**Background**

A systems integrator sells airborne watch over pipelines, coasts and borders. Each customer brings its own sensor and flies from its own small paved airfield. The integrator needs a twin-boom fixed-wing unmanned aircraft with a pusher engine, which it can fit out for one customer at a time. A day and thermal camera is standard equipment.

**Goals**

- Take-off mass of 150 kg, with up to 35 kg of customer payload.
- Six hours aloft with a 20 kg payload.
- Stall below 110 km/h at full mass.
- Camera view all round, from the horizon to straight down.
- A 28 V supply with a 600 W generator. If the generator fails, the aircraft must fly on for 30 minutes.
- One person changes the payload in half an hour without disturbing the flight equipment.

**Constraints**

- Twelve aircraft a year.
- Manoeuvre loads of +3.8 g and -1.5 g, and landings at a sink rate of 2.1 m/s, all at 150 kg and without permanent set.
- The shelter allows a span of 6.1 m. On the road, every piece must fit a trailer 2.9 m long and 2.2 m wide inside; rigging uses hand tools.
- The customers' payload plates have holes for M5 screws on a 70 x 60 mm grid, and a four-pin M12 plug for 28 V at up to 5 A.
- It flies in rain and stands outdoors between flights.
- Ground crew must be able to stop the engine from outside.
- Build cost of at most €90,000 an aircraft with all equipment, and at most €50,000 for product-specific tooling.

# The design

## What 150 kg asks of the wing

At 3.8 g the wing lifts 150 x 9.81 x 3.8 = 5.6 kN. I draw 2.02 m² on a span of 5.5 m. With flaps down and a lift coefficient of 1.6, which I assume, stall comes at 27 m/s, or 98 km/h. At the same lift coefficient the wing first pulls 3.8 g at 27 x √3.8 = 53 m/s, and I size controls and tail for that speed.

A landing at 2.1 m/s brings 150 x 2.1² / 2 = 331 J, or 165 J for each main leg.

## Where it comes apart

With fixed booms the fuselage piece would be 3.8 m long, against 2.9 m in the trailer. The booms therefore slide into sockets on the centre wing and leave together with the tail.

The wing could split at the centreline: a 2.75 m half still fits. But the joint would then carry half the lift at 1.14 m, or 3.2 kN·m. At the booms the moment is only 1.2 kN·m, so the wing has a centre panel and two outer panels. The pieces are:

- pod with centre wing, 2.55 x 1.93 m
- tail with booms, 2.0 x 1.91 m
- two outer wings, 2.16 m long with their joiners

One M6 screw locks each wing and one M8 bolt each boom.

## Skins that need no lay-up

Carbon laminate would be lighter and could carry load in the skin, but every shell would cost days of hand work. Twelve aircraft a year at this price don't pay for that. I vacuum-form the pod halves, both upper hatches and the wing and tail skins in polycarbonate: 14 shapes on simple tools, trimmed on a router. They need draft and one open side, so the wing skins part on the chord line.

Polycarbonate is too soft to carry the bending, so metal does. Four 15 mm square aluminium tubes and thin side webs tie the pod's frames together. Poured foam backs the 1.5 mm wing skins. Most ribs and five of the frames are laser-cut plywood. Fairings, cowlings and wing tips are sintered PA12, which needs no tools. One hollow polycarbonate section serves all six wing surfaces, and a smaller one all four tail surfaces.

## One spar, three sections

The spar is 7075-T6, with a yield of about 500 MPa. I ignore the relief from the wing's own weight.

- **Pod bolts, 100 mm out:** 2.9 kN·m. The 40 x 50 x 4.8 tube alone, less its bolt holes, would see 404 MPa. A 30 x 40 x 3 tube inside brings that to 313 MPa.
- **Boom:** the joiner, also 30 x 40 x 3, carries 1.2 kN·m at about 305 MPa. It reaches 302 mm into the spar.
- **1.5 m out:** an 8 x 36 blade takes over, with 0.5 kN·m and 290 MPa.

Four M8 bolts hold the wing. The front pair pulls on a 12 mm aluminium main frame, which also holds the landing gear's plate.

## Booms and tail

The tail is an inverted V with a flat top. It joins the boom ends into a closed frame, which two separate fins would not. Each boom carries about 0.25 m² of tail, seen from above; at a lift coefficient of 0.8 and 53 m/s that gives about 350 N. At 1.56 m this makes 545 N·m at the boom's front end, or 71 MPa in a 100 mm cone of 1 mm sheet. The cone is rolled from 5052-H32, which yields near 190 MPa.

## Landing on steel leaves

Oleo struts would need machining and seals. A bent leaf of 42CrMo4 at 48 HRC is one piece. I estimate 90 mm of travel at 4.2 kN, which stores 189 J. At the bend the stress is 4,200 x (428 - 144) / 981 = 1,216 MPa, against a yield of about 1,400. The camera stands 148 mm above the ground; with all legs fully deflected about 85 mm remains.

The nose wheel hangs on a trailing fork against a friction ring spring, which damps as well as springs.

## Twelve equal servos

Ten surfaces, steering and throttle share one bought servo of 6 N·m, with 10 N·m peak. The largest surfaces are 0.71 m long and 90 mm deep. With a hinge coefficient of 0.3 at 53 m/s they need 3 N·m through a 1:1 linkage. A ruddervator needs about 1 N·m, and the throttle less. Each surface turns on a 4 mm steel wire in three dry bushes.

Two electromagnetic wheel brakes of 15 N·m give 2 x 15 / 0.077 = 390 N. Under that braking, with the centre of gravity 0.1 m ahead of the main wheels and some 0.5 m up, the nose wheel carries (1,472 x 0.1 + 390 x 0.5) / 1.35 = 253 N, about 17 mm behind the steering axis. At a friction of 0.8 that asks 3.4 N·m. The steering shaft turns in two 25 mm bushes.

The propeller takes 25 N·m at 6,500 rpm, which is the engine's 17 kW.

## Camera under the belly

Pan and tilt are direct-drive motors, without the play of gears. If the moving parts weigh 4 kg at a 70 mm radius, 10 rad/s² needs 0.2 N·m; pan has 0.75 and the lighter tilt axis 0.5. A thin-section four-point bearing carries pan, and two 6805 bearings carry tilt. A slip ring makes pan endless. Tilt runs from +10° to -110°. A counterweight balances the ball, so no brake is needed.

## Heat, fuel and balance

Two moulded PA6 tanks hold about 37 L, or 27 kg, near the centre of gravity. The silencer lies ahead of the engine, in a stainless box that forms part of the firewall. Behind the engine it would pull the balance aft.

The battery is sealed lead-acid, 13 kg, in the nose. A lithium one could save 10 kg. But at x 495 that weight holds down the nose: without it the balance moves aft by 10 x 1,030 / 80 = 129 mm, past the main wheels.

## Payload and wiring

The payload has its own shelf above the avionics, with the M5 grid and an M12 socket, under a hatch with four screws. The bay tray behind the wing takes the aft share, on the same grid and beside a second socket; holes at the tray's ends, 116 mm apart, would miss the plates' 70 mm. The fuel hose leaves its valve downward and runs on under this tray, since above it the hose would cross just inside the bay hatch. Servo cables carry 28 V and a data pair, and run on from servo to servo. M12 plugs part them at the wing joints and boom sockets. The loom runs under the tanks, with the generator's cable on the left and the fuel hose on the right. A switch on the pod's right side cuts ignition and fuel.

## Building and servicing

Frames, trays, tanks and longerons are bonded together first. Equipment, camera, silencer and engine follow while the sides are open; then the pod halves close. Landing gear, centre wing, deck, exhaust, cowling and propeller come next, then the tail with its booms and the outer wings, and last the regulator, nose cap and hatches. Hinge wires draw out for service, and each surface servo comes out with its hatch.

## Check against the brief

- **Mass and payload: missed with full tanks.** I budget 90 kg empty; with 35 kg of payload and 27 kg of fuel that makes 152 kg. Adding up the pieces points to 102 kg, which leaves only 13 kg of fuel beside a full payload. Full tanks would take 14 kg off the airframe; is the 13 kg enough for the integrator? Above 10 kg, a third of the payload must go on the rear bay tray for balance.
- **Six hours with 20 kg: to be tested.** At a glide ratio of 10, 35 m/s, a propeller efficiency of 0.65 and 0.45 kg/kWh I estimate 3.6 kg/h, or 7.5 h. With 35 kg it may be under four.
- **Stall: to be tested;** 98 km/h calculated.
- **Manoeuvre loads: to be tested.** The spar sections above stay below yield on paper; a proof load must confirm the pod and the joints, above all the weld between inner boom rib and socket.
- **Sink rate: missed at the legs' outer bolts.** The leaf has only 13% in hand, and no more at its outer bolts: 4,200 x (428 - 100) / 1,131 = 1,218 MPa, before the notch effect of the holes. That would take their edges past the yield, so another root must be worked out; beside the leaf these bolts would find no room in the gear plate, which is 109 mm long.
- **Span: met,** 5.5 m. **Trailer: met,** largest piece 2.55 x 1.93 m. **Hand tools: met;** hexagon keys undo the screws of wings and booms, and the plugs turn by hand.
- **Camera view: missed** in the narrow shadows of the three legs and the antenna, and aft, where the propeller's disc crosses the horizon. Only retracting legs and a lowering turret would clear most of it; can the integrator accept these gaps?
- **Supply: met,** 28 V and 600 W. **30 minutes on battery: to be tested;** 24 V x 13.6 Ah is 326 Wh, against an assumed 310 W x 0.5 h = 155 Wh.
- **Payload grid and plug: met,** on the shelf and on the bay tray. **5 A for the payload: met for one plate, missed for two that draw 5 A each,** since both sockets share one fuse; can the integrator keep the two within 5 A together? A 5 A fuse would leave no margin for a steady full load. Run at the usual 75% of its rating, it must be a 7.5 A one: 5 / 0.75 = 6.7 A. Radios, encoder, gimbal and controller add at most 5.4 A, and the flight board's 15 A fuse carries 15 x 0.75 = 11.2 A against these 10.4 A. On the ground the brakes add 2 x 20 / 28 = 1.4 A and steering peaks at 2.5 A; that makes 14.3 A for a short while, still below 15 A. **Half-hour change: to be tested.** The aft share of a full payload, 35 / 3 = 11.7 kg, has to pass the bay hatch, which leaves 144 x 82 mm clear between its nut tabs and its seal; whether customers' equipment packs that small must be worked out, or the hatch must grow.
- **Rain and standing outdoors: missed for want of seals, the rest to be tested.** The two upper hatches and the bay hatch close on seals and the boards are lacquered, but the servo hatches have no seal. Each servo bay therefore drains through a 6 mm hole at its lowest corner, the plywood is varnished except where it is glued, and the servos are splash-proof to IP54. The nose cap, round the regulator, the rear deck, above the bay tray, and the joint of the camera ball's halves have no seal either and must each get one.
- **Outside stop: met.**
- **Cost and tooling: not costed.** Formed skins, printed fairings, shared sections and one servo type serve them, but both sums have yet to be drawn up against the €90,000 and €50,000.

Other weak spots: the empty aircraft has only about 70 N on its nose wheel, so the tail must be propped before the battery comes out; each aircraft comes with a stand that pins to its boom ends, through an 8 mm hole in each skid. On rotation the propeller touches at 15°, before the boom skids at 17°. With the legs deflected by 90 mm its tips are only 125 mm up and touch at 9°, so the autopilot keeps the pitch below 8° near the ground. Protection of the propeller by the skids is missed: they must reach lower and touch first, even on deflected legs; how far, the take-off pitch left, and whether the thin booms bear the blow, must be worked out. PTFE exhaust couplings would bear about 260 °C and a two-stroke's exhaust is hotter, so flexible steel joints link the pipes, with slit cuffs that the band clips can draw tight. They must still pass an endurance run at full power, which tries them for heat and for cracks from vibration.

The longer skids and the tail stand aren't drawn yet; release waits for both, for the exhaust's endurance run and for all that stands open above.

design.py (build123d, millimetres) builds the pieces and their assembly, and ends with product, the parts list, where each made piece names the folder of its shop programs. Its other words: bodies: what moves as one, the first standing still; joins: how the copies of a body hold; joints: a tree, each at 0 in the pose drawn; stops: copies that meet at the end of a range; loops: pins that close a linkage; followers: pushed along until they touch; rolls: how it runs on the floor; springs: their two ends; cables: drawn only; order: each copy with the way it comes from, and how far; show: about six seconds of the product at work; along: threaded on before the wire is fixed; yearly: how many are made in a year; spec: the ratings, loads, sizes and flows of such a product; drives: what moves each axis; tools: tool points with their payload; balances: it walks, flies, swims or balances. Part 1 of 6:

FILE: design.py
"""G-STAR twin-boom pusher UAV, 150 kg class. x runs aft from the nose, y toward the right wing, z up from the runway."""
import math
from bisect import bisect
from collections import defaultdict, namedtuple
from contextlib import contextmanager
from functools import cache
from itertools import accumulate

from build123d import *

# Machine screws go in with medium threadlocker; bonds are epoxy, and polysulfide on the tanks. Plywood is varnished, except where it is glued.

POD_ROWS = [  # x, half width, keel, crown, fullness of the section
    (0, 6, 375, 389, 2), (10, 25, 354, 416, 2.1), (30, 42, 337, 442, 2.3), (70, 63, 325, 475, 2.6), (120, 80, 321, 505, 2.9),
    (175, 94, 319, 532, 3.2), (260, 109, 317, 565, 3.7), (400, 126, 316, 609, 4.5), (570, 139, 316, 650, 5.3), (760, 147, 319, 683, 6),
    (940, 151, 323, 707, 6.5), (1130, 152, 327, 724, 7), (1300, 152, 331, 734, 7), (1600, 152, 337, 748, 7), (1850, 150, 341, 746, 6.5),
    (2080, 143, 346, 731, 6)]
POD_WALL = 2.5
POD_DRAFT = 0.03  # slope of crown, keel and sides away from the partings
BOND, WIDE_BOND = 0.1, 0.18  # glue lines
PRESS, SHAFT_PRESS = 0.015, 0.01  # bearing seats: N7 in a housing, m5 on a shaft
SEAM = 0.8  # gap round hatches and covers
NOSE_SEAM, COWL_SEAM = 168, 2044
SILL_X, SILL_Z, SILL_ANGLE = 232, 452, 7.6  # the line that both hatches stand on
FRONT_HATCH, REAR_HATCH, HATCH_CORNER = (0, 522), (544, 906), 18  # along that line; the radius of their corners
HATCH_SEAL = (7, 1.2, 0.6)  # its foot under both edges of the seam: width to each side, thickness, and the bead that the hatch squeezes flat
BAY_HATCH, BAY_SCREW_Z = (1920, 476, 170, 96), 476  # in the right side, over the bay tray: x, z, length, height
SADDLE_X = 1322  # where the pod's crown meets the wing
DECK_X, DECK_SPLIT, DECK_Z = 1551, 1680, 647
DECK_HALF_WIDTH = 140
INLET = (1745, 1875, 45, 22)  # flush inlet: from, to, half width, depth
TAB, TAB_END = (24, 12, 4, 8), 5  # nut tab: length, width, thickness, its thread from the seam; and from its end
HATCH_SCREWS = {"front": (110, 495), "rear": (572, 882)}  # along the sill
NOSE_SCREW_Z = (400, 445)
DECK_SCREW_Y, DECK_SCREW_X = (-120, 0, 120), (1870, 2008)  # along its front edge, and along its sides
SIDE_SCREWS = ((382, 426), (724, 387))  # x, z; the loom is laced to their nut tabs
COWL_SCREW_Z = (455, 530, 636)
FILLERS = ((1168, -42), (1212, -42))
FILLER_D, FILLER_THREAD = 34, 27
PITOT_Z, PITOT_D, PITOT_LENGTH = 382, 10, 50
ANTENNA_X, ANTENNA_THREAD = 373, 12

# ---- Frames, trays and tanks
PLY = 9
FRONT_FRAME_X, NOSE_FRAME_X, BRIDGE_FRAME_X, TANK_FRAME_X, MAIN_FRAME_X, GEAR_FRAME_X, REAR_FRAME_X, FIREWALL_X = 184, 285, 745, 1130, 1569, 1690, 1790, 2020  # front faces
CRADLE_X, REAR_FRAME_TOP = 1230, 674
MAIN_PLATE, NOSE_PLATE, FIREWALL, SHIELD = 12, 6, 4, 0.5
TRAY, TENON = 4, 40
NOSE_TRAY_Z, PAYLOAD_TRAY_Z, BAY_TRAY_Z = 356, 411, 411  # undersides
LONGERON, LONGERON_WALL, LONGERON_Y, UNDER_SILL = 15, 1.6, 126, 21  # square tube; the lower pair carries the trays, the upper runs under the sill
LONGERON_X, KINK_X, KINK, KINK_RADIUS = 279, 650, 4.4, 300  # front end; ahead of the kink they follow the nose inward
END_PLUG, SIDE_WEB = (11.5, 40, 1.5), 0.8  # the plug that the firewall is screwed to: square, length, what stands out
SHELF, SHELF_SCREWS, SHELF_GRID = (552, 884), (566, 718, 870), (70, 60)  # the payload's shelf, along the sill; its M5 holes
KEEL_STRAP, KEEL_STRAPS = (88, 30, 1.5), (470, 580, 690, 1065, 1295, 1405, 1515, 1635, 1745, 1855, 1965)  # butt straps over the halves' seam
NOSE_TENON_Y, TRAY_TENON_Y = 50, 85
RAIL_WIDTH, RAIL, RAIL_Y, RAIL_TOP = 30, 20, 100, 655
ANCHOR, ANCHOR_TOP = (36, 20), 587  # the front wing bolts' nuts, let into the main frame
TANK_HALF_WIDTH, TANK_WALL, TANK_RADIUS, TANK_PLAY = 116, 3, 42, 4  # the play at their free ends takes the mouldings' scatter
MAIN_TANK_Z, AFT_TANK_Z, DOME = (364, 642), (390, 630), (110, 156, 706)  # dome: its flat's length, its whole length, top
LOOM_Z, LOOM_SLOT, LOOM_LANE = 350, (108, 14), 46  # the way under the tanks; the generator's cable keeps to the left lane, the fuel hose to the right
BRAKE_LANE, BRAKE_EXIT_X = 60, 1550
FUEL_LINK, VENT_LINK = (60, 412, 20), (0, 612, 12)  # y, z and diameter of the tubes between the tanks
FUEL_OUT, DRAIN, SENDER, VENT = (1510, LOOM_LANE), (1540, -28), (1420, 32), (1200, 42)  # x and y: in the main tank's floor; the vent in its dome
FITTING_D, VENT_EXIT = 12, (1285, 96)
BEAD, CAP_SEAL = (25, 8), 1.5  # the main tank's stiffening grooves: radius, depth
PANEL_Z, PANEL_Y, PANEL_SCREWS = 693, (18, 46), [(-45, 650), (45, 650)]  # the wing's four plugs

# ---- Wing and tail: straight-tapered panels whose skins end at the hinge cove
Panel = namedtuple("Panel", "y0 y1 le0 le1 te cut z top bottom thick camber hinge hinge_z nose droop arm")
WING = Panel(160, 2400, 1290, 1585, 1820, 1722, 683, 710.5, 675.5, 0.18, 0.04, 1730, 693, 15.5, 3, 45)  # NACA 4418
TAIL = Panel(106, 762, 3340, 3429, 3675, 3591, 0, 12.5, -12.5, 0.14, 0, 3597, 0, 10.5, 0, 30)  # NACA 0014
SKIN = 1.5
FOAM_END_X, POUR_HOLE = 1696, (1672, 693, 12)  # rigid foam backs the wing's skins and their nose seam as far as the hinge tongues
FOAM_COVER, CHANNEL, CHANNEL_X = 16, 44, (1518, 1456, 1394)  # where the wing is thick the foam is hollow: what stays on the skins; the channels' width and places
BOOM_Y, BOOM_RIB, INNER_BOOM_RIB_Y = 905, 10, 871
CENTRE_END, OUTER_START = BOOM_Y - BOOM_RIB / 2, BOOM_Y + BOOM_RIB / 2
TIP_ROWS = [(2400, 1585, 1820, 683), (2480, 1592, 1823, 688), (2560, 1604, 1834, 695), (2630, 1647, 1854, 705), (2690, 1735, 1873, 719),
            (2730, 1822, 1885, 736), (2750, 1880, 1891, 748)]  # y, leading edge, trailing edge, height
PRINT_WALL, TIP_HOLLOW = 1.5, 2640  # the tip is solid from there on
SPAR_X, SPAR_Z = 1575, 698
SPAR, JOINER, BEAM = (40, 50, 4.8), (30, 40, 3), (25, 25, 3)  # width, height, wall; cold-drawn to 0.1
JOINER_RADIUS, JOINER_NOSE = 2, 16  # the joiner's corners clear the spar's, and its nose leads it in
DOUBLER_HALF = 250  # a length of the joiners' tube lines the spar round its bolts
JOINER_SPAN, BLADE_SPAN, BLADE = (608, 1500), (1340, 2356), 8
BLADE_HEIGHT, BLADE_TIP_Z = (36, 10), 686
BLADE_BOLTS, LOCK_Y, JOINER_NUT = (1360, 1480), 630, 10
BEAM_X, BEAM_Z, BEAM_HALF = 1692, 693, 198
DOWEL_X, DOWEL_Z, DOWEL = 1440, 698, (12, 40)
RIB, WEB, WEB_GAP = 6, 4, 2.5  # plywood ribs, rear spar web, its gap to the moving surface
CENTRE_RIBS, OUTER_RIBS, TAIL_RIBS = (70, 195, 410, 610, 810), (OUTER_START + 4, 1010, 1425, 1640, 1730, 2130, 2350), (268, 408, 596, 736)
WING_LOOM_X, TAIL_LOOM_X = 1609, 3481
Surface = namedtuple("Surface", "panel start end rod hinges travel speed fairing")  # fairing: nose, rear end at the top, height
FLAP = Surface(WING, 165, 843, 464, (195, 610, 810), (0, 30), 60, (1598, 1712, 756))
FLAPERON = Surface(WING, 967, 1679, 1221, (1010, 1425, 1640), (-20, 30), 150, (1600, 1726, 756))
AILERON = Surface(WING, 1683, 2397, 1998, (1730, 2130, 2350), (-20, 20), 150, (1604, 1741, 756))
LOWER_RUDDER = Surface(TAIL, 108, 432, 142, (120, 268, 408), (-25, 25), 150, (3480, 3576, 42))
UPPER_RUDDER = Surface(TAIL, 436, 760, 470, (448, 596, 736), (-25, 25), 150, (3482, 3580, 42))
SURFACE_WALL, EDGE_RADIUS, END_RIB = 1.2, 0.8, 1.5
WIRE, TONGUE, HORN, SLOT = 4, 5, 6, 6.2  # hinge wire, hinge tongue, horns and arms, their slots
HINGE_BUSH = 5.5
HORN_FOOT = 48  # how far a horn reaches into its surface, behind the round nose
LINK, LEAN = 86, 12  # pushrod between its balls; arms and horns lean aft
BALL_WIDTH, ROD_END_LENGTH = 8, 24
SERVO = (-14, 32, 12, 92, 24)  # case from its shaft and the pushrod's plane: x, x, y, y, thickness
SERVO_LUGS = [(x, y) for x in (-18, 36) for y in (20, 84)]
SERVO_PORTS, SERVO_SQUARE, LUG, POST = (40, 62), 8, 3, (7.4, 12)
ARM_HUB, ARM_LUG, SQUARE_TURN, ARM_WASHER = 19, 12, 45, (5.3, 15, 1)  # a servo arm's hub, the lug behind it, the turn of its square; washer ISO 7093 M5
ARM_PINCH, ARM_SLIT = (-8.5, -ARM_HUB / 2, 0), (1, 100, -30)  # its pinch screw's seat; the slit's width, the saw's diameter, and where its centre stops
OPENING = (-32, 56, -26, 102)  # servo hatch, from the servo's shaft and the pushrod's plane
STRIP, STRIP_HOLES, STRIP_Y = (16, 78, 3), 64, 59  # nut strip under the skin
FAIRING_HALF_WIDTH = 15

BOOM_X, BOOM_END_X, BOOM_TOP = 1904, 3720, 724
BOOM_D, BOOM_END_D, BOOM_WALL = 100, 58, 1
BOOM_LENGTH = BOOM_END_X - BOOM_X
BOOM_RISE = math.degrees(math.atan((BOOM_D - BOOM_END_D) / 2 / BOOM_LENGTH))  # keeps the top line level
SOCKET = (158, 74, 82, 98, 24)  # length, bore, outside, collar, its length
SOCKET_PLUG = (20, 18)  # inboard of the axis and above it
STALK = (20, 3, 168, 15)  # a tube that brings the tail's connector out to the sleeve's mouth: diameter, wall, length, its thread
SLEEVE_ROWS = [(1384, 5), (1400, 20), (1440, 35), (1530, 49), (1640, 54), (1918, 54)]  # x, radius
SLEEVE_SPLIT = 1600  # the printer's length
TAIL_ANGLE, TAIL_Z, TAIL_TOP, TAIL_BEND = 35, 690, 1170, 80
TAIL_SPAR_X, TAIL_SPAR, TAIL_SPAR_SPAN = 3463, (18, 1), (48, 800)
TAIL_BOLTS, ROOT_WALL = (3410, 3540), 2
TAIL_PLUG_X, TAIL_PLUG_SEAT, TAIL_PLUG_WAY = 3493, 5.5, 24  # the root's socket, above the boom's wall; the plug's hole in that wall
BOOM_BUSH, INSERT = (14, 9, 0.5), (8, 12.7)  # across the boom: diameter, floor, what stands out; the root's M6 inserts
SADDLE = (3300, 3660, 3)  # tail root on the boom: from, to, thickness

# ---- Landing gear
MAIN_X, MAIN_TYRE, TRACK = 1625, (154, 44), 856
NOSE_AXLE_X, NOSE_TYRE = 274, (114, 32)
Wheel = namedtuple("Wheel", "flange seat half bore outer width pcd screw")  # rim flange, tyre seat, half width; bearing; screws
MAIN_WHEEL, NOSE_WHEEL = Wheel(80, 68, 20, 15, 32, 9, 54, 4), Wheel(56, 48, 14, 8, 22, 7, 36, 3)
TYRE_INSET, RIM_FLANGE = 3, 5  # from the wheel's face: the free tyre's bead, and the flange that squeezes it
LEG_TOP, LEG_THICK, LEG_RADIUS, LEG_ROOT_Y, LEG_BEND_Y, LEG_WIDTH = 336, 8, 214, 8, 144, (92, 36)
LEG_FLAT = ((44, LEG_ROOT_Y), (124, 88), (124, 110), (LEG_WIDTH[0], LEG_BEND_Y))  # width and y: widest where the outer bolts pierce it
LEG_BOLTS = ((0, 30), (-22, 100), (22, 100))
GEAR_PLATE_Z, GEAR_PLATE = 360, 15
BRAKE_D, MAGNET, AIR_GAP, BRAKE_SCREWS = 76, 30, 0.3, ((-9, 22), (9, 22))  # inboard of each main wheel; its screws aside of and above the axle
STEER_X, STRUT_X, SHAFT_D, STRUT_D = 260, 220, 25, 27
OFFSET_Z = (197, 230)
PIVOT, CROSS_PIN, NOSE_TRAVEL = (204, 102), (220, 94), 30  # the wheel rises 41, until its tyre is close to the knuckle
KNUCKLE_TOP, KNUCKLE_WIDTH, STRUT_FOOT, PINCH, PINCH_SEAT = 150, 35.4, 130, (199, 138), 11.7
STRUT_HOLE, STRUT_THREAD = 26, 22.5  # M27 x 1.5 in the knuckle: depth of hole and thread
FORK, FORK_GAP = 5, 36
BLOCK_Z, BLOCK, BLOCK_BOLT_Y = (336, 440), 20, 20
STEER_ARM_Z, STEER_SQUARE = 462, 16
BRACKET_Y, BRACKET_Z, BRACKET_END, BRACKET_TENONS = (13, 21), (370, 436), 372, (385, 420)
BRACKET_FOOT, BRACKET_WALL, BRACKET_RIBS = (1, 43), 6, (382, 430)  # its foot across the frame; thickness of foot and ribs; their undersides
SPRING_D, SPRING_BORE, SPRING_FITTED = 18.1, 14.4, 66.5  # it is 67.6 long when free, and 57.2 when shut

# ---- Engine and cowling
CRANK_Z, CASE_X, CYLINDER_X, PROP_X = 595, 2140, 2245, 2440
PROP_D, PROP_PITCH, PROP_ANGLE = 760, 457, 11
MOUNT, MOUNT_PLATE, STANDOFF = 78, 6, 50  # rubber mounts and standoffs from the crank
THROTTLE_Z, THROTTLE_Y = 508, 46
PIPE_D, PIPE_WALL, PIPE_BEND, PIPE_Y, PIPE_Z = 30, 1.5, 45, 78, 762
PORT_Z, COUPLERS, COUPLER = 652, (2062, 2158), (44, 37)
SILENCER, SILENCER_WALL, SILENCER_FOOT, WRAP = (1953, 600, 110, 200), 0.8, 6, 5  # x, z, diameter, length; its feet stand on ceramic spacers
BAFFLE_Y, FOOT_Y, FOOT_BOLT = 57, 87, 40
PIPE_X, ELBOW_Z, OUTLET_Z, HEADER_WRAP = 1969, 640, 610, 4  # where the pipes go down into the silencer, and where they end in it
STACK, STUB = (-40, 22, 790), (0, 30, 750)  # the outlets: y, diameter, top. The stub lies between the pipes
BOX_X, BOX_HALF, BOX_Z, BOX_SHEET, BOX_FLANGE, BOX_BEND = 1876, 116, 532, 0.5, 16, 1  # the firewall's stainless recess round the silencer
ROOF_Z, ROOF_SLOPE, ROOF_RADIUS, ROOF_FLANGE = 741.5, 3.5, 11.5, 30
ROOF_SCREWS, BOX_SCREWS = [(25, -22), (120, -22)], [(y, z) for y in (-107, 107) for z in (550, 700)]
PIPE_SHIELD, PIPE_SHIELD_Z, SHIELD_POSTS = (2128, 72, 160, 56), 736, ((2066, 53), (2184, 53))  # on the cowling, under each pipe: x, y, length, width
PICKUP_X, PICKUP_Z, STARTER_CONE = 2180, 655, (37, 16, 30)  # the crank's sensor; the cone for the ground crew's starter
HEAD_Y, HEAD_SENSOR_Z, HEAD_PORT = 202, 571, (6, 10)  # each cylinder head's face; under its plug the thermocouple's port: thread, depth
COWL_ROWS = [(COWL_SEAM, 144.3, 345.2, 733.8, 6.1), (2120, 139, 350, 731, 5.4), (2200, 130, 384, 727, 4.5), (2280, 114, 428, 717, 3.6),
             (2350, 90, 480, 696, 2.8), (2404, 58, 534, 658, 2.1)]
SCOOP_ROWS = [(2122, 254, 550, 678, 3.4), (2175, 264, 534, 692, 3.4), (2240, 266, 524, 696, 3.4), (2300, 256, 526, 690, 3.2),
              (2345, 222, 544, 670, 2.6), (2376, 150, 576, 636, 2)]
COWL_WALL, COWL_SPLIT, COWL_LUGS = 2, 490, (2130, 2280)
SCOOP_WALLS = ((2.5, 2.5), (2.5, 2.5), (2.5, 2.5), (4, 3), (10, 5.5), (32, 11))  # across and upright; the rear end is steep
SCOOP_ROOM = [(x, half - across, keel + up, crown - up, full) for (x, half, keel, crown, full), (across, up) in zip(SCOOP_ROWS, SCOOP_WALLS)]

# ---- Camera turret
BALL_X, BALL_Z, BALL_R, BALL_HALF = 884, 256, 108, 78
WINDOWS = ((-8, 9, 58), (26, 9, 44))  # degrees aft of the line of sight, degrees up, diameter
TURRET_HOLE = 228
TILT_RANGE = (-110, 10)
TILT_PEG, TILT_GROOVE = (8, 4, 60), (9, 2.5)  # the stop peg on the yoke: diameter, length, above the axis; its groove in the ball: width, depth
YOKE_TOP, PAN_BEARING_Z, PAN_STACK_Z, PAN_TOP = 124, 130, 148, 180  # above the ball's centre
PAN_MOUNT_PCD, PAN_SCREW_PCD, TILT_SCREW_PCD = 108, 36, 17
BENCH_Y, BENCH_SCREWS = -40, [(x, z) for x in (-40, 40) for z in (-45, 58)]
SHELL_SCREWS = [(x, z) for x in (-40, 40) for z in (-86, 86)]
BALANCE = (70, 12, 86, 20)  # the cameras' counterweight: diameter, thickness, its seat behind the centre, its screws to each side

# ---- Equipment: x, y, tray, length, width, height
Unit = namedtuple("Unit", "x y z length width height")
BATTERY = Unit(495, 0, NOSE_TRAY_Z + TRAY, 190, 196, 170)
RADIO = Unit(674, 55, NOSE_TRAY_Z + TRAY, 110, 70, 40)
ENCODER = Unit(860, 94, PAYLOAD_TRAY_Z + TRAY, 100, 56, 30)
GIMBAL_DRIVER = Unit(860, -97, PAYLOAD_TRAY_Z + TRAY, 70, 50, 22)
GNSS = Unit(700, 0, 638, 36, 50, 18)  # under the front hatch's crown, above all metal
REGULATOR, REGULATOR_Z = Unit(0, 0, 0, 120, 80, 45), 420  # stands upright on the front frame
IGNITION, PUMP = Unit(-60, 412, 0, 90, 56, 32), Unit(60, 412, 0, 90, 44, 46)  # on the engine's side of the firewall: y and z
FUEL_VALVE, GENERATOR_FUSES = Unit(1838, 92, BAY_TRAY_Z + TRAY, 40, 40, 36), Unit(1838, -92, BAY_TRAY_Z + TRAY, 40, 50, 30)
BOARD, BOARD_HOLES, BOARD_POST = (110, 100, 1.6), (100, 90), 10
POWER_BOARD, FLIGHT_BOARD = (1045, -62), (1045, 62)
POWER_PLUGS = {"regulator": (38, -33), "left wing": (38, -18), "left tail": (38, -5), "engine": (38, 8), "right tail": (38, 21), "right wing": (38, 34),
               "battery": (-38, -28), "stop": (-38, 5), "flight": (-38, 28)}
FLIGHT_PLUGS = {"power": (-45, -28), "left radio": (-45, -14), "steering": (-45, 0), "receiver": (0, 30), "right radio": (-45, 14), "payload": (-45, 28), "gimbal": (-17, -43),
                "brakes": (-32, -43), "encoder": (-17, 43), "level": (44, -20), "bay": (44, -6), "pitot": (20, 34), "static": (38, 26)}
SWITCHES = {"Stop switch": (1060, 500, (29, 17.5, 20)), "Master breaker": (690, 450, (40, 18, 40))}  # x and z on the right side, case
TOGGLE_PIVOT, TOGGLE_THROW = 8, 18


# ======== Curves and surfaces

UP = (Align.CENTER, Align.CENTER, Align.MIN)
DOWN = (Align.CENTER, Align.CENTER, Align.MAX)
CUT = Mode.SUBTRACT
KEEP = Mode.INTERSECT


def polar(radius, degrees):
    return radius * math.cos(math.radians(degrees)), radius * math.sin(math.radians(degrees))


def steps(start, end, count):
    return [start + (end - start) * k / count for k in range(count + 1)]


def row_at(rows, x):
    return smooth_row(tuple(rows), x)


@cache
def smooth_row(rows, x):
    """The sizes at x, on a smooth curve through the rows."""
    k = min(max(bisect([r[0] for r in rows], x) - 1, 0), len(rows) - 2)
    a, b = rows[k], rows[k + 1]
    h = b[0] - a[0]
    t = (x - a[0]) / h

    def slope(n, i):
        before, here, after = rows[max(n - 1, 0)], rows[n], rows[min(n + 1, len(rows) - 1)]
        if here is before or here is after:
            return (after[i] - before[i]) / (after[0] - before[0])
        p, q = (here[i] - before[i]) / (here[0] - before[0]), (after[i] - here[i]) / (after[0] - here[0])
        return 2 * p * q / (p + q) if p * q > 0 else 0

    return [(1 + 2 * t) * (1 - t) ** 2 * a[i] + t * (1 - t) ** 2 * h * slope(k, i) + t * t * (3 - 2 * t) * b[i] + t * t * (t - 1) * h * slope(k + 1, i) for i in range(1, len(a))]


def hull_surface(rows, x, angle):
    """A point on the right side of a hull; the angle runs from -90 at the keel to 90 at the crown."""
    half, keel, crown, power = row_at(rows, x)
    c, s = polar(1, angle)
    r = (abs(c) ** power + abs(s) ** power) ** (-1 / power)
    high = (crown - keel) / 2
    return Vector(x, (half - POD_DRAFT * high * r * abs(s)) * r * c, keel + high + (high - POD_DRAFT * half * r * abs(c)) * r * s)


def hull_normal(rows, x, angle):
    angle = min(max(angle, -89), 89)
    along = hull_surface(rows, x + 1, angle) - hull_surface(rows, max(x - 1, rows[0][0]), angle)
    return (hull_surface(rows, x, angle + 0.5) - hull_surface(rows, x, angle - 0.5)).cross(along).normalized()


def hull_point(rows, x, angle, inset=0):
    """The point in the same section that lies `inset` under the surface."""
    point, n = hull_surface(rows, x, angle), hull_normal(rows, x, angle)
    point -= Vector(0, n.Y, n.Z) * (inset / (n.Y ** 2 + n.Z ** 2))
    return Vector(x, 0, point.Z) if abs(angle) == 90 else point


def hull_angle(rows, x, z=None, y=None, inset=0):
    """Where the side passes the height z, or the crown the width y."""
    low, high = (-90, 90) if y is None else (0, 90)
    for _ in range(30):
        middle = (low + high) / 2
        point = hull_point(rows, x, middle, inset)
        low, high = (middle, high) if (point.Z < z if y is None else point.Y > y) else (low, middle)
    return middle


def hull_wire(rows, x, inset=0, whole=True):
    points = [hull_point(rows, x, angle, inset) for angle in steps(-90, 90, 24)]
    right = Edge.make_spline(points, parameters=list(range(25)))
    left = Edge.make_spline([Vector(p.X, -p.Y, p.Z) for p in points[::-1]], parameters=list(range(25)))
    return Wire([right, left if whole else Edge.make_line(points[-1], points[0])])


@cache
def hull(start, end, inset=0, whole=True, count=8, cowl=None):
    """The pod (or a part of the cowling) between two stations, less `inset` all round; whole, or its right half."""
    rows = {None: POD_ROWS, "cowl": COWL_ROWS, "scoop": SCOOP_ROWS, "scoop room": SCOOP_ROOM}[cowl]
    return Solid.make_loft([hull_wire(rows, x, inset, whole) for x in steps(start, end, count)])


def aerofoil(u, chord, thick, camber, face):
    """Height of the upper (1) or lower (-1) face of a four-digit NACA section, at the share u of its chord."""
    half = 5 * thick * (0.2969 * math.sqrt(u) - 0.126 * u - 0.3516 * u ** 2 + 0.2843 * u ** 3 - 0.1015 * u ** 4)
    line = camber * ((0.8 * u - u * u) / 0.16 if u < 0.4 else (0.2 + 0.8 * u - u * u) / 0.36)
    return chord * (line + face * half)


def panel_point(panel, y, t, face, inset=0):
    """x and z on a skin; t runs from 0 at the leading edge to 1 at the cove."""
    def on_rib(le, t):
        chord, reach = panel.te - le, panel.cut - le
        height = lambda u: panel.z + aerofoil(u * reach / chord, chord, panel.thick, panel.camber, face)
        return Vector(le + reach * t * t, height(t * t) + ((panel.top if face > 0 else panel.bottom) - height(1)) * t ** 4)

    def inside(le):
        if t == 0:
            return Vector(le + inset, panel.z)
        way = (on_rib(le, t + 0.001) - on_rib(le, t - 0.001)).normalized()
        return on_rib(le, t) + (Vector(0, -1 / way.X) if t == 1 else Vector(way.Y, -way.X)) * (face * inset)

    share = (abs(y) - panel.y0) / (panel.y1 - panel.y0)
    share = max(share, 0) if panel is WING else share
    point = inside(panel.le0) * (1 - share) + inside(panel.le1) * share
    return point.X, point.Y


@cache
def panel_z(panel, x, y, face, inset=0):
    low, high = 0.002, 0.9999
    for _ in range(24):
        middle = (low + high) / 2
        low, high = (middle, high) if panel_point(panel, y, middle, face, inset)[0] < x else (low, middle)
    return panel_point(panel, y, middle, face, inset)[1]


def panel_edge(panel, y, face, inset=0, at=None):
    points = [panel_point(panel, y, t, face, inset) for t in steps(0, 1, 16)]
    return Edge.make_spline([Vector(x, y if at is None else at, z) for x, z in points], parameters=list(range(17)))


def closed(*edges):
    """Edges that start at one point or close to it, joined by straight lines into a loop."""
    a, b = edges
    lines = [Edge.make_line(a @ k, b @ k) for k in (1, 0) if (a @ k - b @ k).length > 1e-6]
    return Wire([a, lines[0], b, *lines[1:]])


def panel_wire(panel, y, inset=0, at=None):
    return closed(panel_edge(panel, y, 1, inset, at), panel_edge(panel, y, -1, inset, at))


def panel_body(panel, stations, inset=0):
    return Solid.make_loft([panel_wire(panel, y, inset) for y in stations], True)


def panel_layer(panel, stations, face, outside=0, inside=SKIN):
    return Solid.make_loft([closed(panel_edge(panel, y, face, outside), panel_edge(panel, y, face, inside)) for y in stations], True)


def section_face(panel, y, inset=0):
    """A panel's section, laid flat: x along the chord, y up."""
    return Face(Plane.XZ.to_local_coords(panel_wire(panel, y, inset, at=0)))


def outline(points):
    with BuildSketch(mode=Mode.PRIVATE) as sketch:
        Polygon(*points, align=None)
    return sketch.sketch


def half_section(points):
    """A turned piece's outline, as (diameter, z) pairs."""
    return Plane.XZ * outline([(d / 2, z) for d, z in points])


def block(x, y, z):
    return Solid.make_box(x[1] - x[0], y[1] - y[0], z[1] - z[0], Plane(origin=(x[0], y[0], z[0])))


def rod(start, way, d, length):
    return Solid.make_cylinder(d / 2, length, Plane(origin=start, z_dir=way))


def frame(origin, x=(1, 0, 0), z=(0, 0, 1)):
    """A place with its z as given and its x as near the given way as that allows."""
    z, x = Vector(z).normalized(), Vector(x)
    x = x if x.cross(z).length > 1e-6 else Vector(0, 1, 0)
    return Plane(origin=origin, x_dir=(x - z * x.dot(z)).normalized(), z_dir=z).location


def across(place, flat=False):
    """The same place on the aircraft's other side. A flat piece is turned over; any other keeps its z."""
    plane, flip = Plane(place), lambda v: Vector(v.X, -v.Y, v.Z)
    return frame(flip(plane.origin), flip(plane.x_dir), flip(plane.z_dir) * (-1 if flat else 1))


def other_hand(part):
    with BuildPart() as twin:
        add(part.mirror(Plane.XZ))
    return twin.part


SILL = Pos(SILL_X, 0, SILL_Z) * Rot(0, -SILL_ANGLE, 0)
LEFT_TAIL = Pos(0, -BOOM_Y, TAIL_Z) * Rot(TAIL_ANGLE, 0, 0)
RIGHT_BOOM = frame((BOOM_X, BOOM_Y, BOOM_TOP - BOOM_D / 2), (0, 0, 1), (polar(1, BOOM_RISE)[0], 0, polar(1, BOOM_RISE)[1]))  # z aft, x up
LEFT_BOOM = across(RIGHT_BOOM)


def pod_place(x, z=None, y=None, x_dir=(1, 0, 0), inset=0):
    """A place on the pod's right side or crown, z pointing out."""
    angle = hull_angle(POD_ROWS, x, z, y)
    normal = hull_normal(POD_ROWS, x, angle)
    return frame(hull_surface(POD_ROWS, x, angle) - normal * inset, x_dir, normal)


def skin_place(panel, x, y, inset=0):
    """A place on a panel's upper skin, z pointing out."""
    at = lambda dx, dy: Vector(x + dx, y + dy, panel_z(panel, x + dx, y + dy, 1))
    normal = (at(4, 0) - at(-4, 0)).cross(at(0, 20) - at(0, -20)).normalized()
    return frame(at(0, 0) - normal * inset, (1, 0, 0), normal)


# ======== Pod

def on_sill(s, lift):
    point = (SILL * Pos(s, 0, lift)).position
    return point.X, point.Z


def tab_seat(place):
    """Tilts a screw's place until the nut tab behind it lies evenly on the shell and the cover; gives it with the tab's depth."""
    def proud(x, y):
        corner = (place * Pos(x, y, -POD_WALL)).position
        rows, wall = (COWL_ROWS, COWL_WALL) if corner.X > COWL_SEAM else (POD_ROWS, POD_WALL)
        return (corner - hull_wire(rows, corner.X, wall).closest_points(corner)[0]).dot(Plane(place).z_dir)

    ends, edges = (TAB_END - TAB[0], TAB_END), (-TAB[1] / 2, TAB[1] / 2)
    for _ in range(2):
        a, b, c, d = (proud(x, y) for x in ends for y in edges)
        place *= Rot(math.degrees((a + c - b - d) / 2 / TAB[1]), math.degrees((c + d - a - b) / 2 / TAB[0]), 0)
    return place, POD_WALL + 0.02 + max(proud(x, y) for x in ends for y in edges)


@cache
def pod_screws():
    """Screws of the covers on the right side: the cover, the place on the skin with x pointing from the tab's glued end to its thread, and the tab's depth."""
    reach, up = TAB[3], Plane(SILL).z_dir
    places = ([(hatch, pod_place(*on_sill(s, reach), x_dir=up)) for hatch in ("front", "rear") for s in HATCH_SCREWS[hatch]]
              + [("nose", pod_place(NOSE_SEAM - reach, z, x_dir=(-1, 0, 0))) for z in NOSE_SCREW_Z]
              + [("cowl", pod_place(COWL_SEAM + reach, z)) for z in COWL_SCREW_Z]
              + [("deck", pod_place(x, DECK_Z + reach, x_dir=(0, 0, 1))) for x in DECK_SCREW_X]
              + [("side", pod_place(x, z)) for x, z in SIDE_SCREWS]
              + [("bay", pod_place(BAY_HATCH[0] + way * (BAY_HATCH[2] / 2 - reach), BAY_SCREW_Z, x_dir=(-way, 0, 0))) for way in (-1, 1)])
    return [(cover, *tab_seat(place)) for cover, place in places]


def screw_places(cover):
    return [side for name, place, _ in pod_screws() if name == cover for side in (place, across(place))[:1 if cover == "bay" else 2]]


def screw_holes(cover, spot_faced=False):
    holes = [rod((0, 0, -8), (0, 0, 1), 4.5, 14), *[rod((0, 0, 0.1), (0, 0, 1), 8.5, 3)] * spot_faced]
    return [place * hole for place in screw_places(cover) for hole in holes]


def deck_line(x):
    """The height at which the rear deck meets the pod's side, behind the wing's cove."""
    return max(WING.top - (WING.top - DECK_Z) * (x - WING.cut) / (WING.te + 30 - WING.cut), DECK_Z)


def saddle_outline():
    """What the pod's side gives up to the wing and the rear deck, as x and z."""
    around = [panel_point(WING, 0, t, face, -SEAM) for face, ts in ((1, steps(0.26, 0, 8)), (-1, steps(0.04, 1, 32))) for t in ts]
    around = [p for p in around if p[0] < SADDLE_X or p[1] < WING.z]
    behind = [(WING.cut + 4, around[-1][1]), (WING.cut + 4, deck_line(WING.cut + 4)), (WING.te + 30, DECK_Z), (COWL_SEAM + 20, DECK_Z), (COWL_SEAM + 20, 800)]
    return [(SADDLE_X, 800), (SADDLE_X, panel_z(WING, SADDLE_X, 0, 1, -SEAM)), *around[:-1], *behind]


def hatch_outline(span, grow=SEAM):
    """A hatch's outline from the side, as x and z."""
    return Pos(SILL_X, SILL_Z) * Rot(0, 0, SILL_ANGLE) * window(sum(span) / 2, 150, span[1] - span[0] + 2 * grow, 300 + 2 * grow, HATCH_CORNER + grow)


def bay_outline(grow=SEAM):
    x, z, length, height = BAY_HATCH
    return window(x, z, length + 2 * grow, height + 2 * grow, HATCH_CORNER + grow)


def sideways(sketch, reach=200):
    """An outline in x and z, drawn out across the aircraft."""
    return extrude(Plane.XZ * sketch, amount=reach, both=True, mode=Mode.PRIVATE)


def belly_place(x, y):
    """A place on the belly, z pointing out."""
    low, high = -90, 0
    for _ in range(30):
        middle = (low + high) / 2
        low, high = (middle, high) if hull_surface(POD_ROWS, x, middle).Y < abs(y) else (low, middle)
    place = frame(hull_surface(POD_ROWS, x, middle), (1, 0, 0), hull_normal(POD_ROWS, x, middle))
    return place if y > 0 else across(place)


def belly_drillings(side):
    """Ways out for a brake's lead, the tank's drain and its vent hose."""
    ways = [(belly_place(BRAKE_EXIT_X, side * BRAKE_LANE), 6)]
    return ways + [(belly_place(*VENT_EXIT), 9) if side > 0 else (frame(belly_place(*DRAIN).position, (1, 0, 0), (0, 0, -1)), FITTING_D + 3)]


BELLY_HOLES = ((STEER_X, 32), (ANTENNA_X, ANTENNA_THREAD + 1), (BALL_X, TURRET_HOLE))


def pod_hull(inset=0, whole=False):
    return hull(NOSE_SEAM - 30, COWL_SEAM + 30, inset, whole, 48)


@cache
def pod_half():
    with BuildPart() as half:
        add(pod_hull())
        add(pod_hull(POD_WALL).moved(Pos(0, -0.001, 0)), mode=CUT)
        add(block((NOSE_SEAM, COWL_SEAM), (WIDE_BOND / 2, 200), (300, 800)), mode=KEEP)
        for sketch in (hatch_outline(FRONT_HATCH), hatch_outline(REAR_HATCH), outline(saddle_outline())):
            add(sideways(sketch), mode=CUT)
        add(screw_holes("side"), mode=CUT)
        for x, d in BELLY_HOLES:
            add(rod((x, 0, 300), (0, 0, 1), d, 80), mode=CUT)
        for dx, y in LEG_BOLTS:
            add(rod((MAIN_X + dx, y, 320), (0, 0, 1), 21, 45), mode=CUT)
    return half.part


def make_pod_right():
    with BuildPart() as half:
        add(pod_half())
        for x, z, _ in SWITCHES.values():
            add(pod_place(x, z) * rod((0, 0, -8), (0, 0, 1), 12.5, 14), mode=CUT)
        add(sideways(bay_outline()), mode=CUT)
        for place, d in belly_drillings(1):
            add(place * rod((0, 0, -6), (0, 0, 1), d, 10), mode=CUT)
    return half.part


def make_pod_left():
    with BuildPart() as half:
        add(pod_half().mirror(Plane.XZ))
        for x, y in FILLERS:
            add(rod((x, y, 700), (0, 0, 1), FILLER_D + 0.3, 50), mode=CUT)
        for place, d in belly_drillings(-1):
            add(place * rod((0, 0, -6), (0, 0, 1), d, 10), mode=CUT)
    return half.part


def hatch(span, cover):
    """A hatch in the sill's coordinates."""
    start, end = round(on_sill(span[0], 0)[0]) - 45, round(on_sill(span[1], 0)[0]) + 25
    with BuildPart() as shell:
        add(SILL.inverse() * hull(start, end))
        add(SILL.inverse() * hull(start, end, POD_WALL), mode=CUT)
        add(SILL.inverse() * sideways(hatch_outline(span, 0)), mode=KEEP)
        add([SILL.inverse() * hole for hole in screw_holes(cover)], mode=CUT)
    return shell.part


def make_front_hatch():
    return hatch(FRONT_HATCH, "front")


def make_rear_hatch():
    return hatch(REAR_HATCH, "rear")


def seam_line(span, grow, inset):
    """Points along a hatch's outline on the right side, from crown to crown."""
    def side_angle(s, lift):
        x, z = on_sill(s, lift)
        return x, hull_angle(POD_ROWS, x, z, inset=inset)

    def on_arch(s, angle):
        x = on_sill(s, 0)[0]
        for _ in range(8):
            x += s - (SILL.inverse() * Pos(hull_point(POD_ROWS, x, angle, inset))).position.X
        return x, angle

    front, rear = span[0] + HATCH_CORNER, span[1] - HATCH_CORNER
    arches = [[on_arch(s, angle) for angle in steps(90, side_angle(s, HATCH_CORNER)[1], 18)[:-1]] for s in (span[0] - grow, span[1] + grow)]
    corners = [[(centre + dx, HATCH_CORNER + dz) for dx, dz in (polar(HATCH_CORNER + grow, start + a) for a in steps(0, 90, 4))] for centre, start in ((front, 180), (rear, 270))]
    sill = [(front + (rear - front) * (1 - polar(1, a)[0]) / 2, -grow) for a in steps(0, 180, 14)[1:-1]]
    return [hull_point(POD_ROWS, *at, inset) for at in (*arches[0], *[side_angle(*p) for p in (*corners[0], *sill, *corners[1])], *arches[1][::-1])]


def seam_band(span, grows, insets):
    """A strip along the seam, between two offsets from the outline and two depths under the skin."""
    lines = [seam_line(span, grows[a], insets[b]) for a, b in ((0, 0), (1, 0), (1, 1), (0, 1))]
    run = [0, *accumulate((b - a).length for a, b in zip(lines[0], lines[0][1:]))]
    rails = [Edge.make_spline(line, parameters=run) for line in lines]
    ends = [Face(Wire.make_polygon([line[k] for line in lines])) for k in (0, -1)]
    return Solid(Shell([*ends, *[Face.make_surface_from_curves(a, b) for a, b in zip(rails, [*rails[1:], rails[0]])]])).fix()


def hatch_seal(span, cover, frames):
    """A T-section: its web fills the seam, its foot is stuck under the pod's edge, and the hatch closes on it. The foot is snipped away at nut tabs and frames."""
    width, thick, bead = HATCH_SEAL
    with BuildPart() as seal:
        add(seam_band(span, (-width, width), (POD_WALL + 0.05, POD_WALL + thick)))
        add(seam_band(span, (1 - width, -2), (POD_WALL - bead, POD_WALL + thick / 2)))
        add([place * block((TAB_END - TAB[0] - 1, TAB_END + 1), (-TAB[1] / 2 - 1, TAB[1] / 2 + 1), (-10, 2)) for place in screw_places(cover)[::2]], mode=CUT)
        add(block(frames, (-10, 200), (400, 800)), mode=KEEP)
        add(seam_band(span, (0.03, SEAM - 0.03), (0.4, POD_WALL + 0.2)))
        mirror(about=Plane.XZ)
    return seal.part


def make_front_hatch_seal():
    return hatch_seal(FRONT_HATCH, "front", (FRONT_FRAME_X, BRIDGE_FRAME_X - 0.5))


def make_rear_hatch_seal():
    return hatch_seal(REAR_HATCH, "rear", (BRIDGE_FRAME_X + PLY + 0.5, TANK_FRAME_X - 0.5))


def make_bay_hatch():
    start, end = BAY_HATCH[0] - BAY_HATCH[2] / 2 - 10, BAY_HATCH[0] + BAY_HATCH[2] / 2 + 10
    with BuildPart() as shell:
        add(hull(start, end, 0, True, 4))
        add(hull(start - 2, end + 2, POD_WALL, True, 4), mode=CUT)
        extrude(Plane.XZ * bay_outline(0), amount=200, dir=(0, 1, 0), mode=KEEP)
        add(screw_holes("bay"), mode=CUT)
    return shell.part


def bay_band(grows, insets):
    """A closed strip along the bay hatch's seam, between two offsets from the outline and two depths under the skin."""
    start, end = BAY_HATCH[0] - BAY_HATCH[2] / 2 - 20, BAY_HATCH[0] + BAY_HATCH[2] / 2 + 20
    with BuildPart(mode=Mode.PRIVATE) as band:
        add(hull(start, end, insets[0], True, 5))
        add(hull(start - 2, end + 2, insets[1], True, 5), mode=CUT)
        extrude(Plane.XZ * bay_outline(grows[1]), amount=200, dir=(0, 1, 0), mode=KEEP)
        extrude(Plane.XZ * bay_outline(grows[0]), amount=200, dir=(0, 1, 0), mode=CUT)
    return band.part


def make_bay_hatch_seal():
    """The upper hatches' strip, laid as a closed loop."""
    width, thick, bead = HATCH_SEAL
    with BuildPart() as seal:
        add(bay_band((-width, width), (POD_WALL + 0.05, POD_WALL + thick)))
        add(bay_band((1 - width, -2), (POD_WALL - bead, POD_WALL + thick / 2)))
        add([place * block((TAB_END - TAB[0] - 1, TAB_END + 1), (-TAB[1] / 2 - 1, TAB[1] / 2 + 1), (-10, 2)) for place in screw_places("bay")], mode=CUT)
        add(bay_band((0.03, SEAM - 0.03), (0.4, POD_WALL + 0.2)))
    return seal.part


def make_keel_strap():
    with BuildPart() as strap:
        with BuildSketch():
            RectangleRounded(*KEEL_STRAP[:2], 4)
        extrude(amount=KEEL_STRAP[2])
    return strap.part


def keel_strap_place(x):
    ends = [Vector(at, 0, (belly_place(at, KEEL_STRAP[1] / 2) * Pos(0, 0, -POD_WALL - 0.03)).position.Z) for at in (x - KEEL_STRAP[0] / 2, x + KEEL_STRAP[0] / 2)]
    way = ends[1] - ends[0]
    return frame((ends[0] + ends[1]) / 2, way, (-way.Z, 0, way.X))


def make_nose_cap():
    end = NOSE_SEAM - SEAM / 2
    with BuildPart() as cap:
        add(Solid.make_loft([hull_wire(POD_ROWS, end * t * t) for t in steps(0, 1, 14)]))
        add(Solid.make_loft([hull_wire(POD_ROWS, x, POD_WALL) for x in (18, 30, 45, 65, 90, 115, 140, 160, 180)]), mode=CUT)
        add(rod((-5, 0, PITOT_Z), (1, 0, 0), PITOT_D + 0.2, 30), mode=CUT)
        add(screw_holes("nose", True), mode=CUT)
    return cap.part


def deck_screws():
    return [skin_place(WING, DECK_X + TAB[3], y, -2) for y in DECK_SCREW_Y]


def make_wing_cover():
    """The rear deck's front end, which lies on the wing and hides its bolts; split from the deck for the printer."""
    with BuildPart() as cover:
        add(panel_layer(WING, (-DECK_HALF_WIDTH, DECK_HALF_WIDTH), 1, -2, -0.1))
        add(hull(DECK_X - 10, DECK_SPLIT + 10, 0, True, 3).cut(panel_body(WING, (-WING.y0, WING.y0), -1)))
        add(block((DECK_X, DECK_SPLIT), (-200, 200), (WING.z + 20, 800)), mode=KEEP)
        room = hull(DECK_X + 60, DECK_SPLIT + 10, POD_WALL, True, 3) & block((DECK_X + 60, DECK_SPLIT + 20), (-125, 125), (WING.z, 800))
        add(room, mode=CUT)
        for place in deck_screws():
            add(place * rod((0, 0, -6), (0, 0, 1), 4.5, 8), mode=CUT)
            add(place * rod((0, 0, 0), (0, 0, 1), 9, 8), mode=CUT)
    return cover.part


def inlet_room(grow):
    """The flush inlet's ramp, which opens into the silencer's box."""
    start, end, half, depth = INLET
    wires = []
    for t in steps(0, 1, 5):
        x, wide = start + (end - start) * t, 12 + (half - 12) * t * t * (3 - 2 * t) + grow
        floor = row_at(POD_ROWS, x)[2] + 0.5 - (depth + 0.5) * t - grow
        wires.append(Wire.make_polygon([(x, -wide, floor), (x, wide, floor), (x, wide, 770), (x, -wide, 770)]))
    return Solid.make_loft(wires)


def make_rear_deck():
    start, end = DECK_SPLIT - 10, COWL_SEAM + 10
    sill = [(WING.cut - 60, 800), *[(x, panel_z(WING, x, 0, 1, -0.3)) for x in steps(WING.cut - 60, WING.cut, 4)],
            (WING.cut + 1, WING.top + 0.5), (WING.te + 30, DECK_Z + 0.5), (end + 5, DECK_Z + 0.5), (end + 5, 800)]
    with BuildPart() as deck:
        add(hull(start, end))
        add(hull(start - 2, end + 2, POD_WALL).cut(inlet_room(COWL_WALL)), mode=CUT)
        extrude(Plane.XZ * outline(sill), amount=200, both=True, mode=KEEP)
        add(block((DECK_SPLIT, COWL_SEAM), (-200, 200), (600, 800)), mode=KEEP)
        add(inlet_room(0), mode=CUT)
        side, strip = BOX_HALF + BOX_SHEET + 1, BOX_HALF - ROOF_RADIUS + SEAM  # it lifts off past the roof of the silencer's box
        add(block((INLET[1] - 0.2, FIREWALL_X), (-side, side), (700, 800)), mode=CUT)
        add(block((FIREWALL_X - 1, end), (-strip, strip), (700, 800)), mode=CUT)
        add(screw_holes("deck", True), mode=CUT)
    return deck.part


def make_nut_tab():
    length, width, thick, _ = TAB
    with BuildPart() as tab:
        with BuildSketch(Plane.XY.offset(-thick)):
            with Locations((TAB_END - length / 2, 0)):
                RectangleRounded(length, width, 3)
            Circle(4 / 2, mode=CUT)  # tapped M4
        extrude(amount=thick)
    return tab.part


# ---- Longerons. Each pair is tied by a side web from frame to frame, which also sets the frames' stations

LOWER_LONGERON = Pos(FIREWALL_X, LONGERON_Y, PAYLOAD_TRAY_Z - LONGERON / 2)
UPPER_LONGERON = SILL * Pos((FIREWALL_X - on_sill(0, -UNDER_SILL)[0]) / polar(1, SILL_ANGLE)[0], LONGERON_Y, -UNDER_SILL)
SIDE_WEBS = {"Front": (BRIDGE_FRAME_X + PLY, TANK_FRAME_X), "Middle": (TANK_FRAME_X + PLY, MAIN_FRAME_X), "Rear": (MAIN_FRAME_X + MAIN_PLATE, REAR_FRAME_X)}
SHELF_HOLES = [s - (SILL.inverse() * UPPER_LONGERON).position.X for s in SHELF_SCREWS]
END_SCREW_DROP = 1  # the upper plug slopes away from its screw


def upper_z(x):
    """The height of the upper longerons' axis."""
    return UPPER_LONGERON.position.Z - (FIREWALL_X - x) * math.tan(math.radians(SILL_ANGLE))


def longeron_y(x):
    return LONGERON_Y - max(KINK_X - x, 0) * math.tan(math.radians(KINK))


def longeron_corners(slope):
    """Rear end, kink and front end, from the firewall."""
    return [(-END_PLUG[2], 0), *[(round((x - FIREWALL_X) / polar(1, slope)[0]), longeron_y(x) - LONGERON_Y) for x in (KINK_X, LONGERON_X)]]


def longeron(slope, holes=()):
    with BuildPart() as tube:
        with BuildLine():
            FilletPolyline(*longeron_corners(slope), radius=KINK_RADIUS)
        with BuildSketch(Plane.YZ.offset(-END_PLUG[2])):
            Rectangle(LONGERON, LONGERON)
            Rectangle(LONGERON - 2 * LONGERON_WALL, LONGERON - 2 * LONGERON_WALL, mode=CUT)
        sweep()
        for x in holes:
            add(rod((x, 0, -LONGERON), (0, 0, 1), 6, 2 * LONGERON), mode=CUT)  # for the shelf's rivet nuts
    return tube.part


def make_lower_longeron():
    return longeron(0)


def make_upper_longeron():
    return longeron(SILL_ANGLE, SHELF_HOLES)


def end_plug_hole(slope):
    return Rot(0, slope, 0) * frame((0, 0, -END_SCREW_DROP * bool(slope)), (0, 1, 0), (-1, 0, 0))


def end_plug(slope):
    half, lean = END_PLUG[0] / 2, END_PLUG[0] / 2 * math.tan(math.radians(slope))
    with BuildPart() as plug:
        add(sideways(outline([(-END_PLUG[1], -half), (-lean, -half), (lean, half), (-END_PLUG[1], half)]), half))
        add(end_plug_hole(slope) * rod((0, 0, -1), (0, 0, 1), 5, 15), mode=CUT)  # tapped M5
    return plug.part


def make_lower_end_plug():
    return end_plug(0)


def make_upper_end_plug():
    return end_plug(SILL_ANGLE)


END_SCREWS = [(side * LONGERON_Y, z) for side in (-1, 1) for z in (LOWER_LONGERON.position.Z, UPPER_LONGERON.position.Z - END_SCREW_DROP)]


def side_web(name):
    start, end, foot = SIDE_WEBS[name][0] + BOND, SIDE_WEBS[name][1] - BOND, PAYLOAD_TRAY_Z - LONGERON
    with BuildPart() as web:
        with BuildSketch():
            Polygon((start, foot), (end, foot), *[(x, upper_z(x) + LONGERON / 2 - 0.5) for x in (end, start)], align=None)
            if name == "Front":
                add(window(*SWITCHES["Stop switch"][:2], 44, 32), mode=CUT)
        extrude(amount=SIDE_WEB / 2, both=True)
    return web.part


def make_front_side_web():
    return side_web("Front")


def make_middle_side_web():
    return side_web("Middle")


def make_rear_side_web():
    return side_web("Rear")


def notches(x, thick=PLY):
    """The longerons are laid into these from the side."""
    half, inner = LONGERON / 2 + BOND, longeron_y(x) - LONGERON / 2 - BOND
    spans = ((LOWER_LONGERON.position.Z - half, LOWER_LONGERON.position.Z + half), (upper_z(x) - half - BOND, upper_z(x + thick) + half + BOND))
    return [outline([(side * inner, low), (side * 200, low), (side * 200, high), (side * inner, high)][::side]) for side in (-1, 1) for low, high in spans]



def frame_face(x, thick=PLY):
    """The pod's inside at the narrower face of a frame."""
    halves = [[hull_point(POD_ROWS, at, angle, POD_WALL + BOND + 0.03) for angle in steps(-90, 90, 24)] for at in (x, x + thick)]
    middle = sum(p.Z for p in halves[0]) / 25
    points = [min(pair, key=lambda p: math.hypot(p.Y, p.Z - middle)) for pair in zip(*halves)]
    return Face(Wire([Edge.make_spline([Vector(side * p.Y, p.Z) for p in points[::side]], parameters=list(range(25))) for side in (1, -1)]))


def mortises(y, z, height=TRAY, width=TENON):
    with BuildSketch(mode=Mode.PRIVATE) as slots:
        with Locations([(at, z + height / 2) for at in {-y, y}]):
            if height == TRAY:  # routed, with round ends
                SlotCenterToCenter(width, height + 0.3)
            else:
                Rectangle(width + 0.3, height + 0.3)
    return slots.sketch


def window(y, z, width, height, radius=15):
    with BuildSketch(mode=Mode.PRIVATE) as hole:
        with Locations((y, z)):
            RectangleRounded(width, height, min(radius, width / 2 - 0.5, height / 2 - 0.5))
    return hole.sketch


def make_front_frame():
    """Carries the regulator, and spreads its heat."""
    with BuildPart() as plate:
        with BuildSketch():
            add(frame_face(FRONT_FRAME_X, TRAY))
            for y in (-62, 62):
                add(window(y, 415, 36, 90), mode=CUT)
            with Locations([(y, REGULATOR_Z + z) for z, y in unit_screws(REGULATOR)]):
                Circle(4 / 2, mode=CUT)  # tapped M4
        extrude(amount=TRAY)
    return plate.part

def make_nose_frame():
    with BuildPart() as plate:
        with BuildSketch():
            add(frame_face(NOSE_FRAME_X, NOSE_PLATE))
            with Locations((0, BLOCK_Z[1] + BLOCK + 100)):
                Rectangle(300, 200, mode=CUT)
            add(mortises(NOSE_TENON_Y + 5, NOSE_TRAY_Z), mode=CUT)
            add(notches(NOSE_FRAME_X, NOSE_PLATE), mode=CUT)
            with Locations([(side * (longeron_y(NOSE_FRAME_X) + 20), upper_z(NOSE_FRAME_X) + 20) for side in (-1, 1)]):
                Rectangle(40 + LONGERON + 2 * BOND, 40, mode=CUT)  # clears the hatch's seal
            for y in (-62, 62):
                add(window(y, 414, 36, 68), mode=CUT)
            for z in BRACKET_TENONS:
                add(square_hole(sum(BRACKET_Y) / 2, z, (BRACKET_Y[1] - BRACKET_Y[0], 16)), mode=CUT)  # the servo bracket's tenons
            with Locations([(y, z + BLOCK / 2) for y in (-BLOCK_BOLT_Y, BLOCK_BOLT_Y) for z in BLOCK_Z]):
                Circle(6.6 / 2, mode=CUT)
        extrude(amount=NOSE_PLATE)
    return plate.part


def make_bridge_frame():
    with BuildPart() as plate:
        with BuildSketch():
            add(frame_face(BRIDGE_FRAME_X))
            add(notches(BRIDGE_FRAME_X), mode=CUT)
            add(window(0, 528, 200, 186, 35), mode=CUT)
            add(mortises(0, GNSS.z - TRAY), mode=CUT)
            add(window(0, 388, 200, 26), mode=CUT)
            add(mortises(NOSE_TENON_Y + 5, NOSE_TRAY_Z), mode=CUT)
            add(mortises(TRAY_TENON_Y, PAYLOAD_TRAY_Z), mode=CUT)
        extrude(amount=PLY)
    return plate.part


def make_tank_frame():
    with BuildPart() as plate:
        with BuildSketch():
            add(frame_face(TANK_FRAME_X))
            add(window(0, 570, 170, 190, 45), mode=CUT)
            add(notches(TANK_FRAME_X), mode=CUT)
            add(window(0, LOOM_Z, 2 * BRAKE_LANE + 14, LOOM_SLOT[1]), mode=CUT)
            add(mortises(TRAY_TENON_Y, PAYLOAD_TRAY_Z), mode=CUT)
        extrude(amount=PLY)
    return plate.part


def make_main_frame():
    """Aluminium plate: the wing's front bolts, the longerons and the gear plate all bear on metal."""
    with BuildPart() as plate:
        with BuildSketch():
            add(frame_face(MAIN_FRAME_X, MAIN_PLATE))
            with Locations((0, RAIL_TOP + 100)):
                Rectangle(400, 200, mode=CUT)
            add(notches(MAIN_FRAME_X, MAIN_PLATE), mode=CUT)
            add(mortises(RAIL_Y, RAIL_TOP - RAIL, RAIL, RAIL_WIDTH), mode=CUT)
            add(mortises(TRAY_TENON_Y, GEAR_PLATE_Z, GEAR_PLATE), mode=CUT)
            add(mortises(RAIL_Y, ANCHOR_TOP - ANCHOR[1] - 0.1, ANCHOR[1], ANCHOR[0]), mode=CUT)
            add(mortises(RAIL_Y, ANCHOR_TOP - 1, RAIL_TOP - ANCHOR_TOP, 9), mode=CUT)  # the bolts' way down to their anchors
            add(window(0, 470, 204, 164, 25), mode=CUT)
            add(window(0, 602, 140, 76, 20), mode=CUT)
            for side in (-1, 1):
                add(window(side * 126, 490, 20, 130), mode=CUT)
            add(loom_notch(), mode=CUT)
        extrude(amount=MAIN_PLATE)
    return plate.part


def loom_notch(inset=0):
    return window(0, GEAR_PLATE_Z - 30, LOOM_SLOT[0] + 2 - 2 * inset, 60 - 2 * inset, 6 - inset)


def make_edge_strip():
    """Lines the loom's notch in the main frame."""
    with BuildPart() as strip:
        with BuildSketch():
            add(loom_notch(0.05))
            add(loom_notch(1), mode=CUT)
            with Locations((0, LOOM_Z - 6)):
                Rectangle(200, 80, align=(Align.CENTER, Align.MAX), mode=CUT)
        extrude(amount=MAIN_PLATE)
    return strip.part


def cradle_face(x, floor):
    """A low frame that carries a tank and bears on the lower longerons."""
    with BuildSketch(mode=Mode.PRIVATE) as face:
        add(frame_face(x))
        with Locations((0, PAYLOAD_TRAY_Z - LONGERON - BOND)):
            Rectangle(400, 400, align=(Align.CENTER, Align.MIN), mode=CUT)
        add(window(0, floor + 100, 2 * (TANK_HALF_WIDTH + BOND), 2 * (100 + BOND), TANK_RADIUS + BOND), mode=CUT)
    return face.sketch


def make_tank_cradle():
    with BuildPart() as plate:
        with BuildSketch():
            add(cradle_face(CRADLE_X, MAIN_TANK_Z[0]))
            add(window(0, LOOM_Z, 2 * BRAKE_LANE + 14, LOOM_SLOT[1]), mode=CUT)
        extrude(amount=PLY)
    return plate.part


def make_gear_frame():
    with BuildPart() as plate:
        with BuildSketch():
            add(cradle_face(GEAR_FRAME_X, AFT_TANK_Z[0]))
            add(mortises(TRAY_TENON_Y, GEAR_PLATE_Z, GEAR_PLATE), mode=CUT)
            add(window(0, LOOM_Z + 5, *LOOM_SLOT), mode=CUT)
        extrude(amount=PLY)
    return plate.part


def make_rear_frame():
    with BuildPart() as plate:
        with BuildSketch():
            add(frame_face(REAR_FRAME_X))
            with Locations((0, REAR_FRAME_TOP + 100)):
                Rectangle(400, 200, mode=CUT)
            add(notches(REAR_FRAME_X), mode=CUT)
            add(mortises(RAIL_Y, RAIL_TOP - RAIL, RAIL, RAIL_WIDTH), mode=CUT)
            add(mortises(TRAY_TENON_Y, BAY_TRAY_Z), mode=CUT)
            add(window(0, 518, 170, 170, 20), mode=CUT)
            add(window(0, LOOM_Z + 9, *LOOM_SLOT), mode=CUT)
            with Locations(PANEL_SCREWS):
                Circle(4.5 / 2, mode=CUT)
        extrude(amount=PLY)
    return plate.part


FIREWALL_WAYS = ((-92, 468), (60, 369))  # the leads keep to the left; the fuel, on the right, goes under the bay tray
MOUNTS = [(y, CRANK_Z + z) for y in (-MOUNT, MOUNT) for z in (-MOUNT, MOUNT)]
SILENCER_BOLTS = [(y, SILENCER[1] + dz) for y in (-FOOT_Y, FOOT_Y) for dz in (-FOOT_BOLT, FOOT_BOLT)]


def firewall_face():
    with BuildSketch(mode=Mode.PRIVATE) as face:
        add(frame_face(FIREWALL_X, FIREWALL + SHIELD))
        with Locations(MOUNTS):
            Circle(8.5 / 2, mode=CUT)
        with Locations(SILENCER_BOLTS):
            Circle(6.6 / 2, mode=CUT)
        with Locations(BOX_SCREWS):
            Circle(4.5 / 2, mode=CUT)
        with Locations(END_SCREWS):
            Circle(5.5 / 2, mode=CUT)
        add(window(0, BOX_Z + 16, 90, 32, 8), mode=CUT)  # the box's air and water go out into the cowling
        with Locations((0, ROOF_Z - 10)):
            Rectangle(400, 40, align=(Align.CENTER, Align.MIN), mode=CUT)
        with Locations(FIREWALL_WAYS):
            Circle(26 / 2, mode=CUT)
    return face.sketch


def make_firewall():
    with BuildPart() as plate:
        extrude(firewall_face(), amount=FIREWALL, dir=(0, 0, 1))
        extrude(mortises(TRAY_TENON_Y, BAY_TRAY_Z), amount=FIREWALL, mode=CUT)
        with Locations(unit_screws(IGNITION) + unit_screws(PUMP)):
            Hole(4 / 2)  # tapped M4
    return plate.part
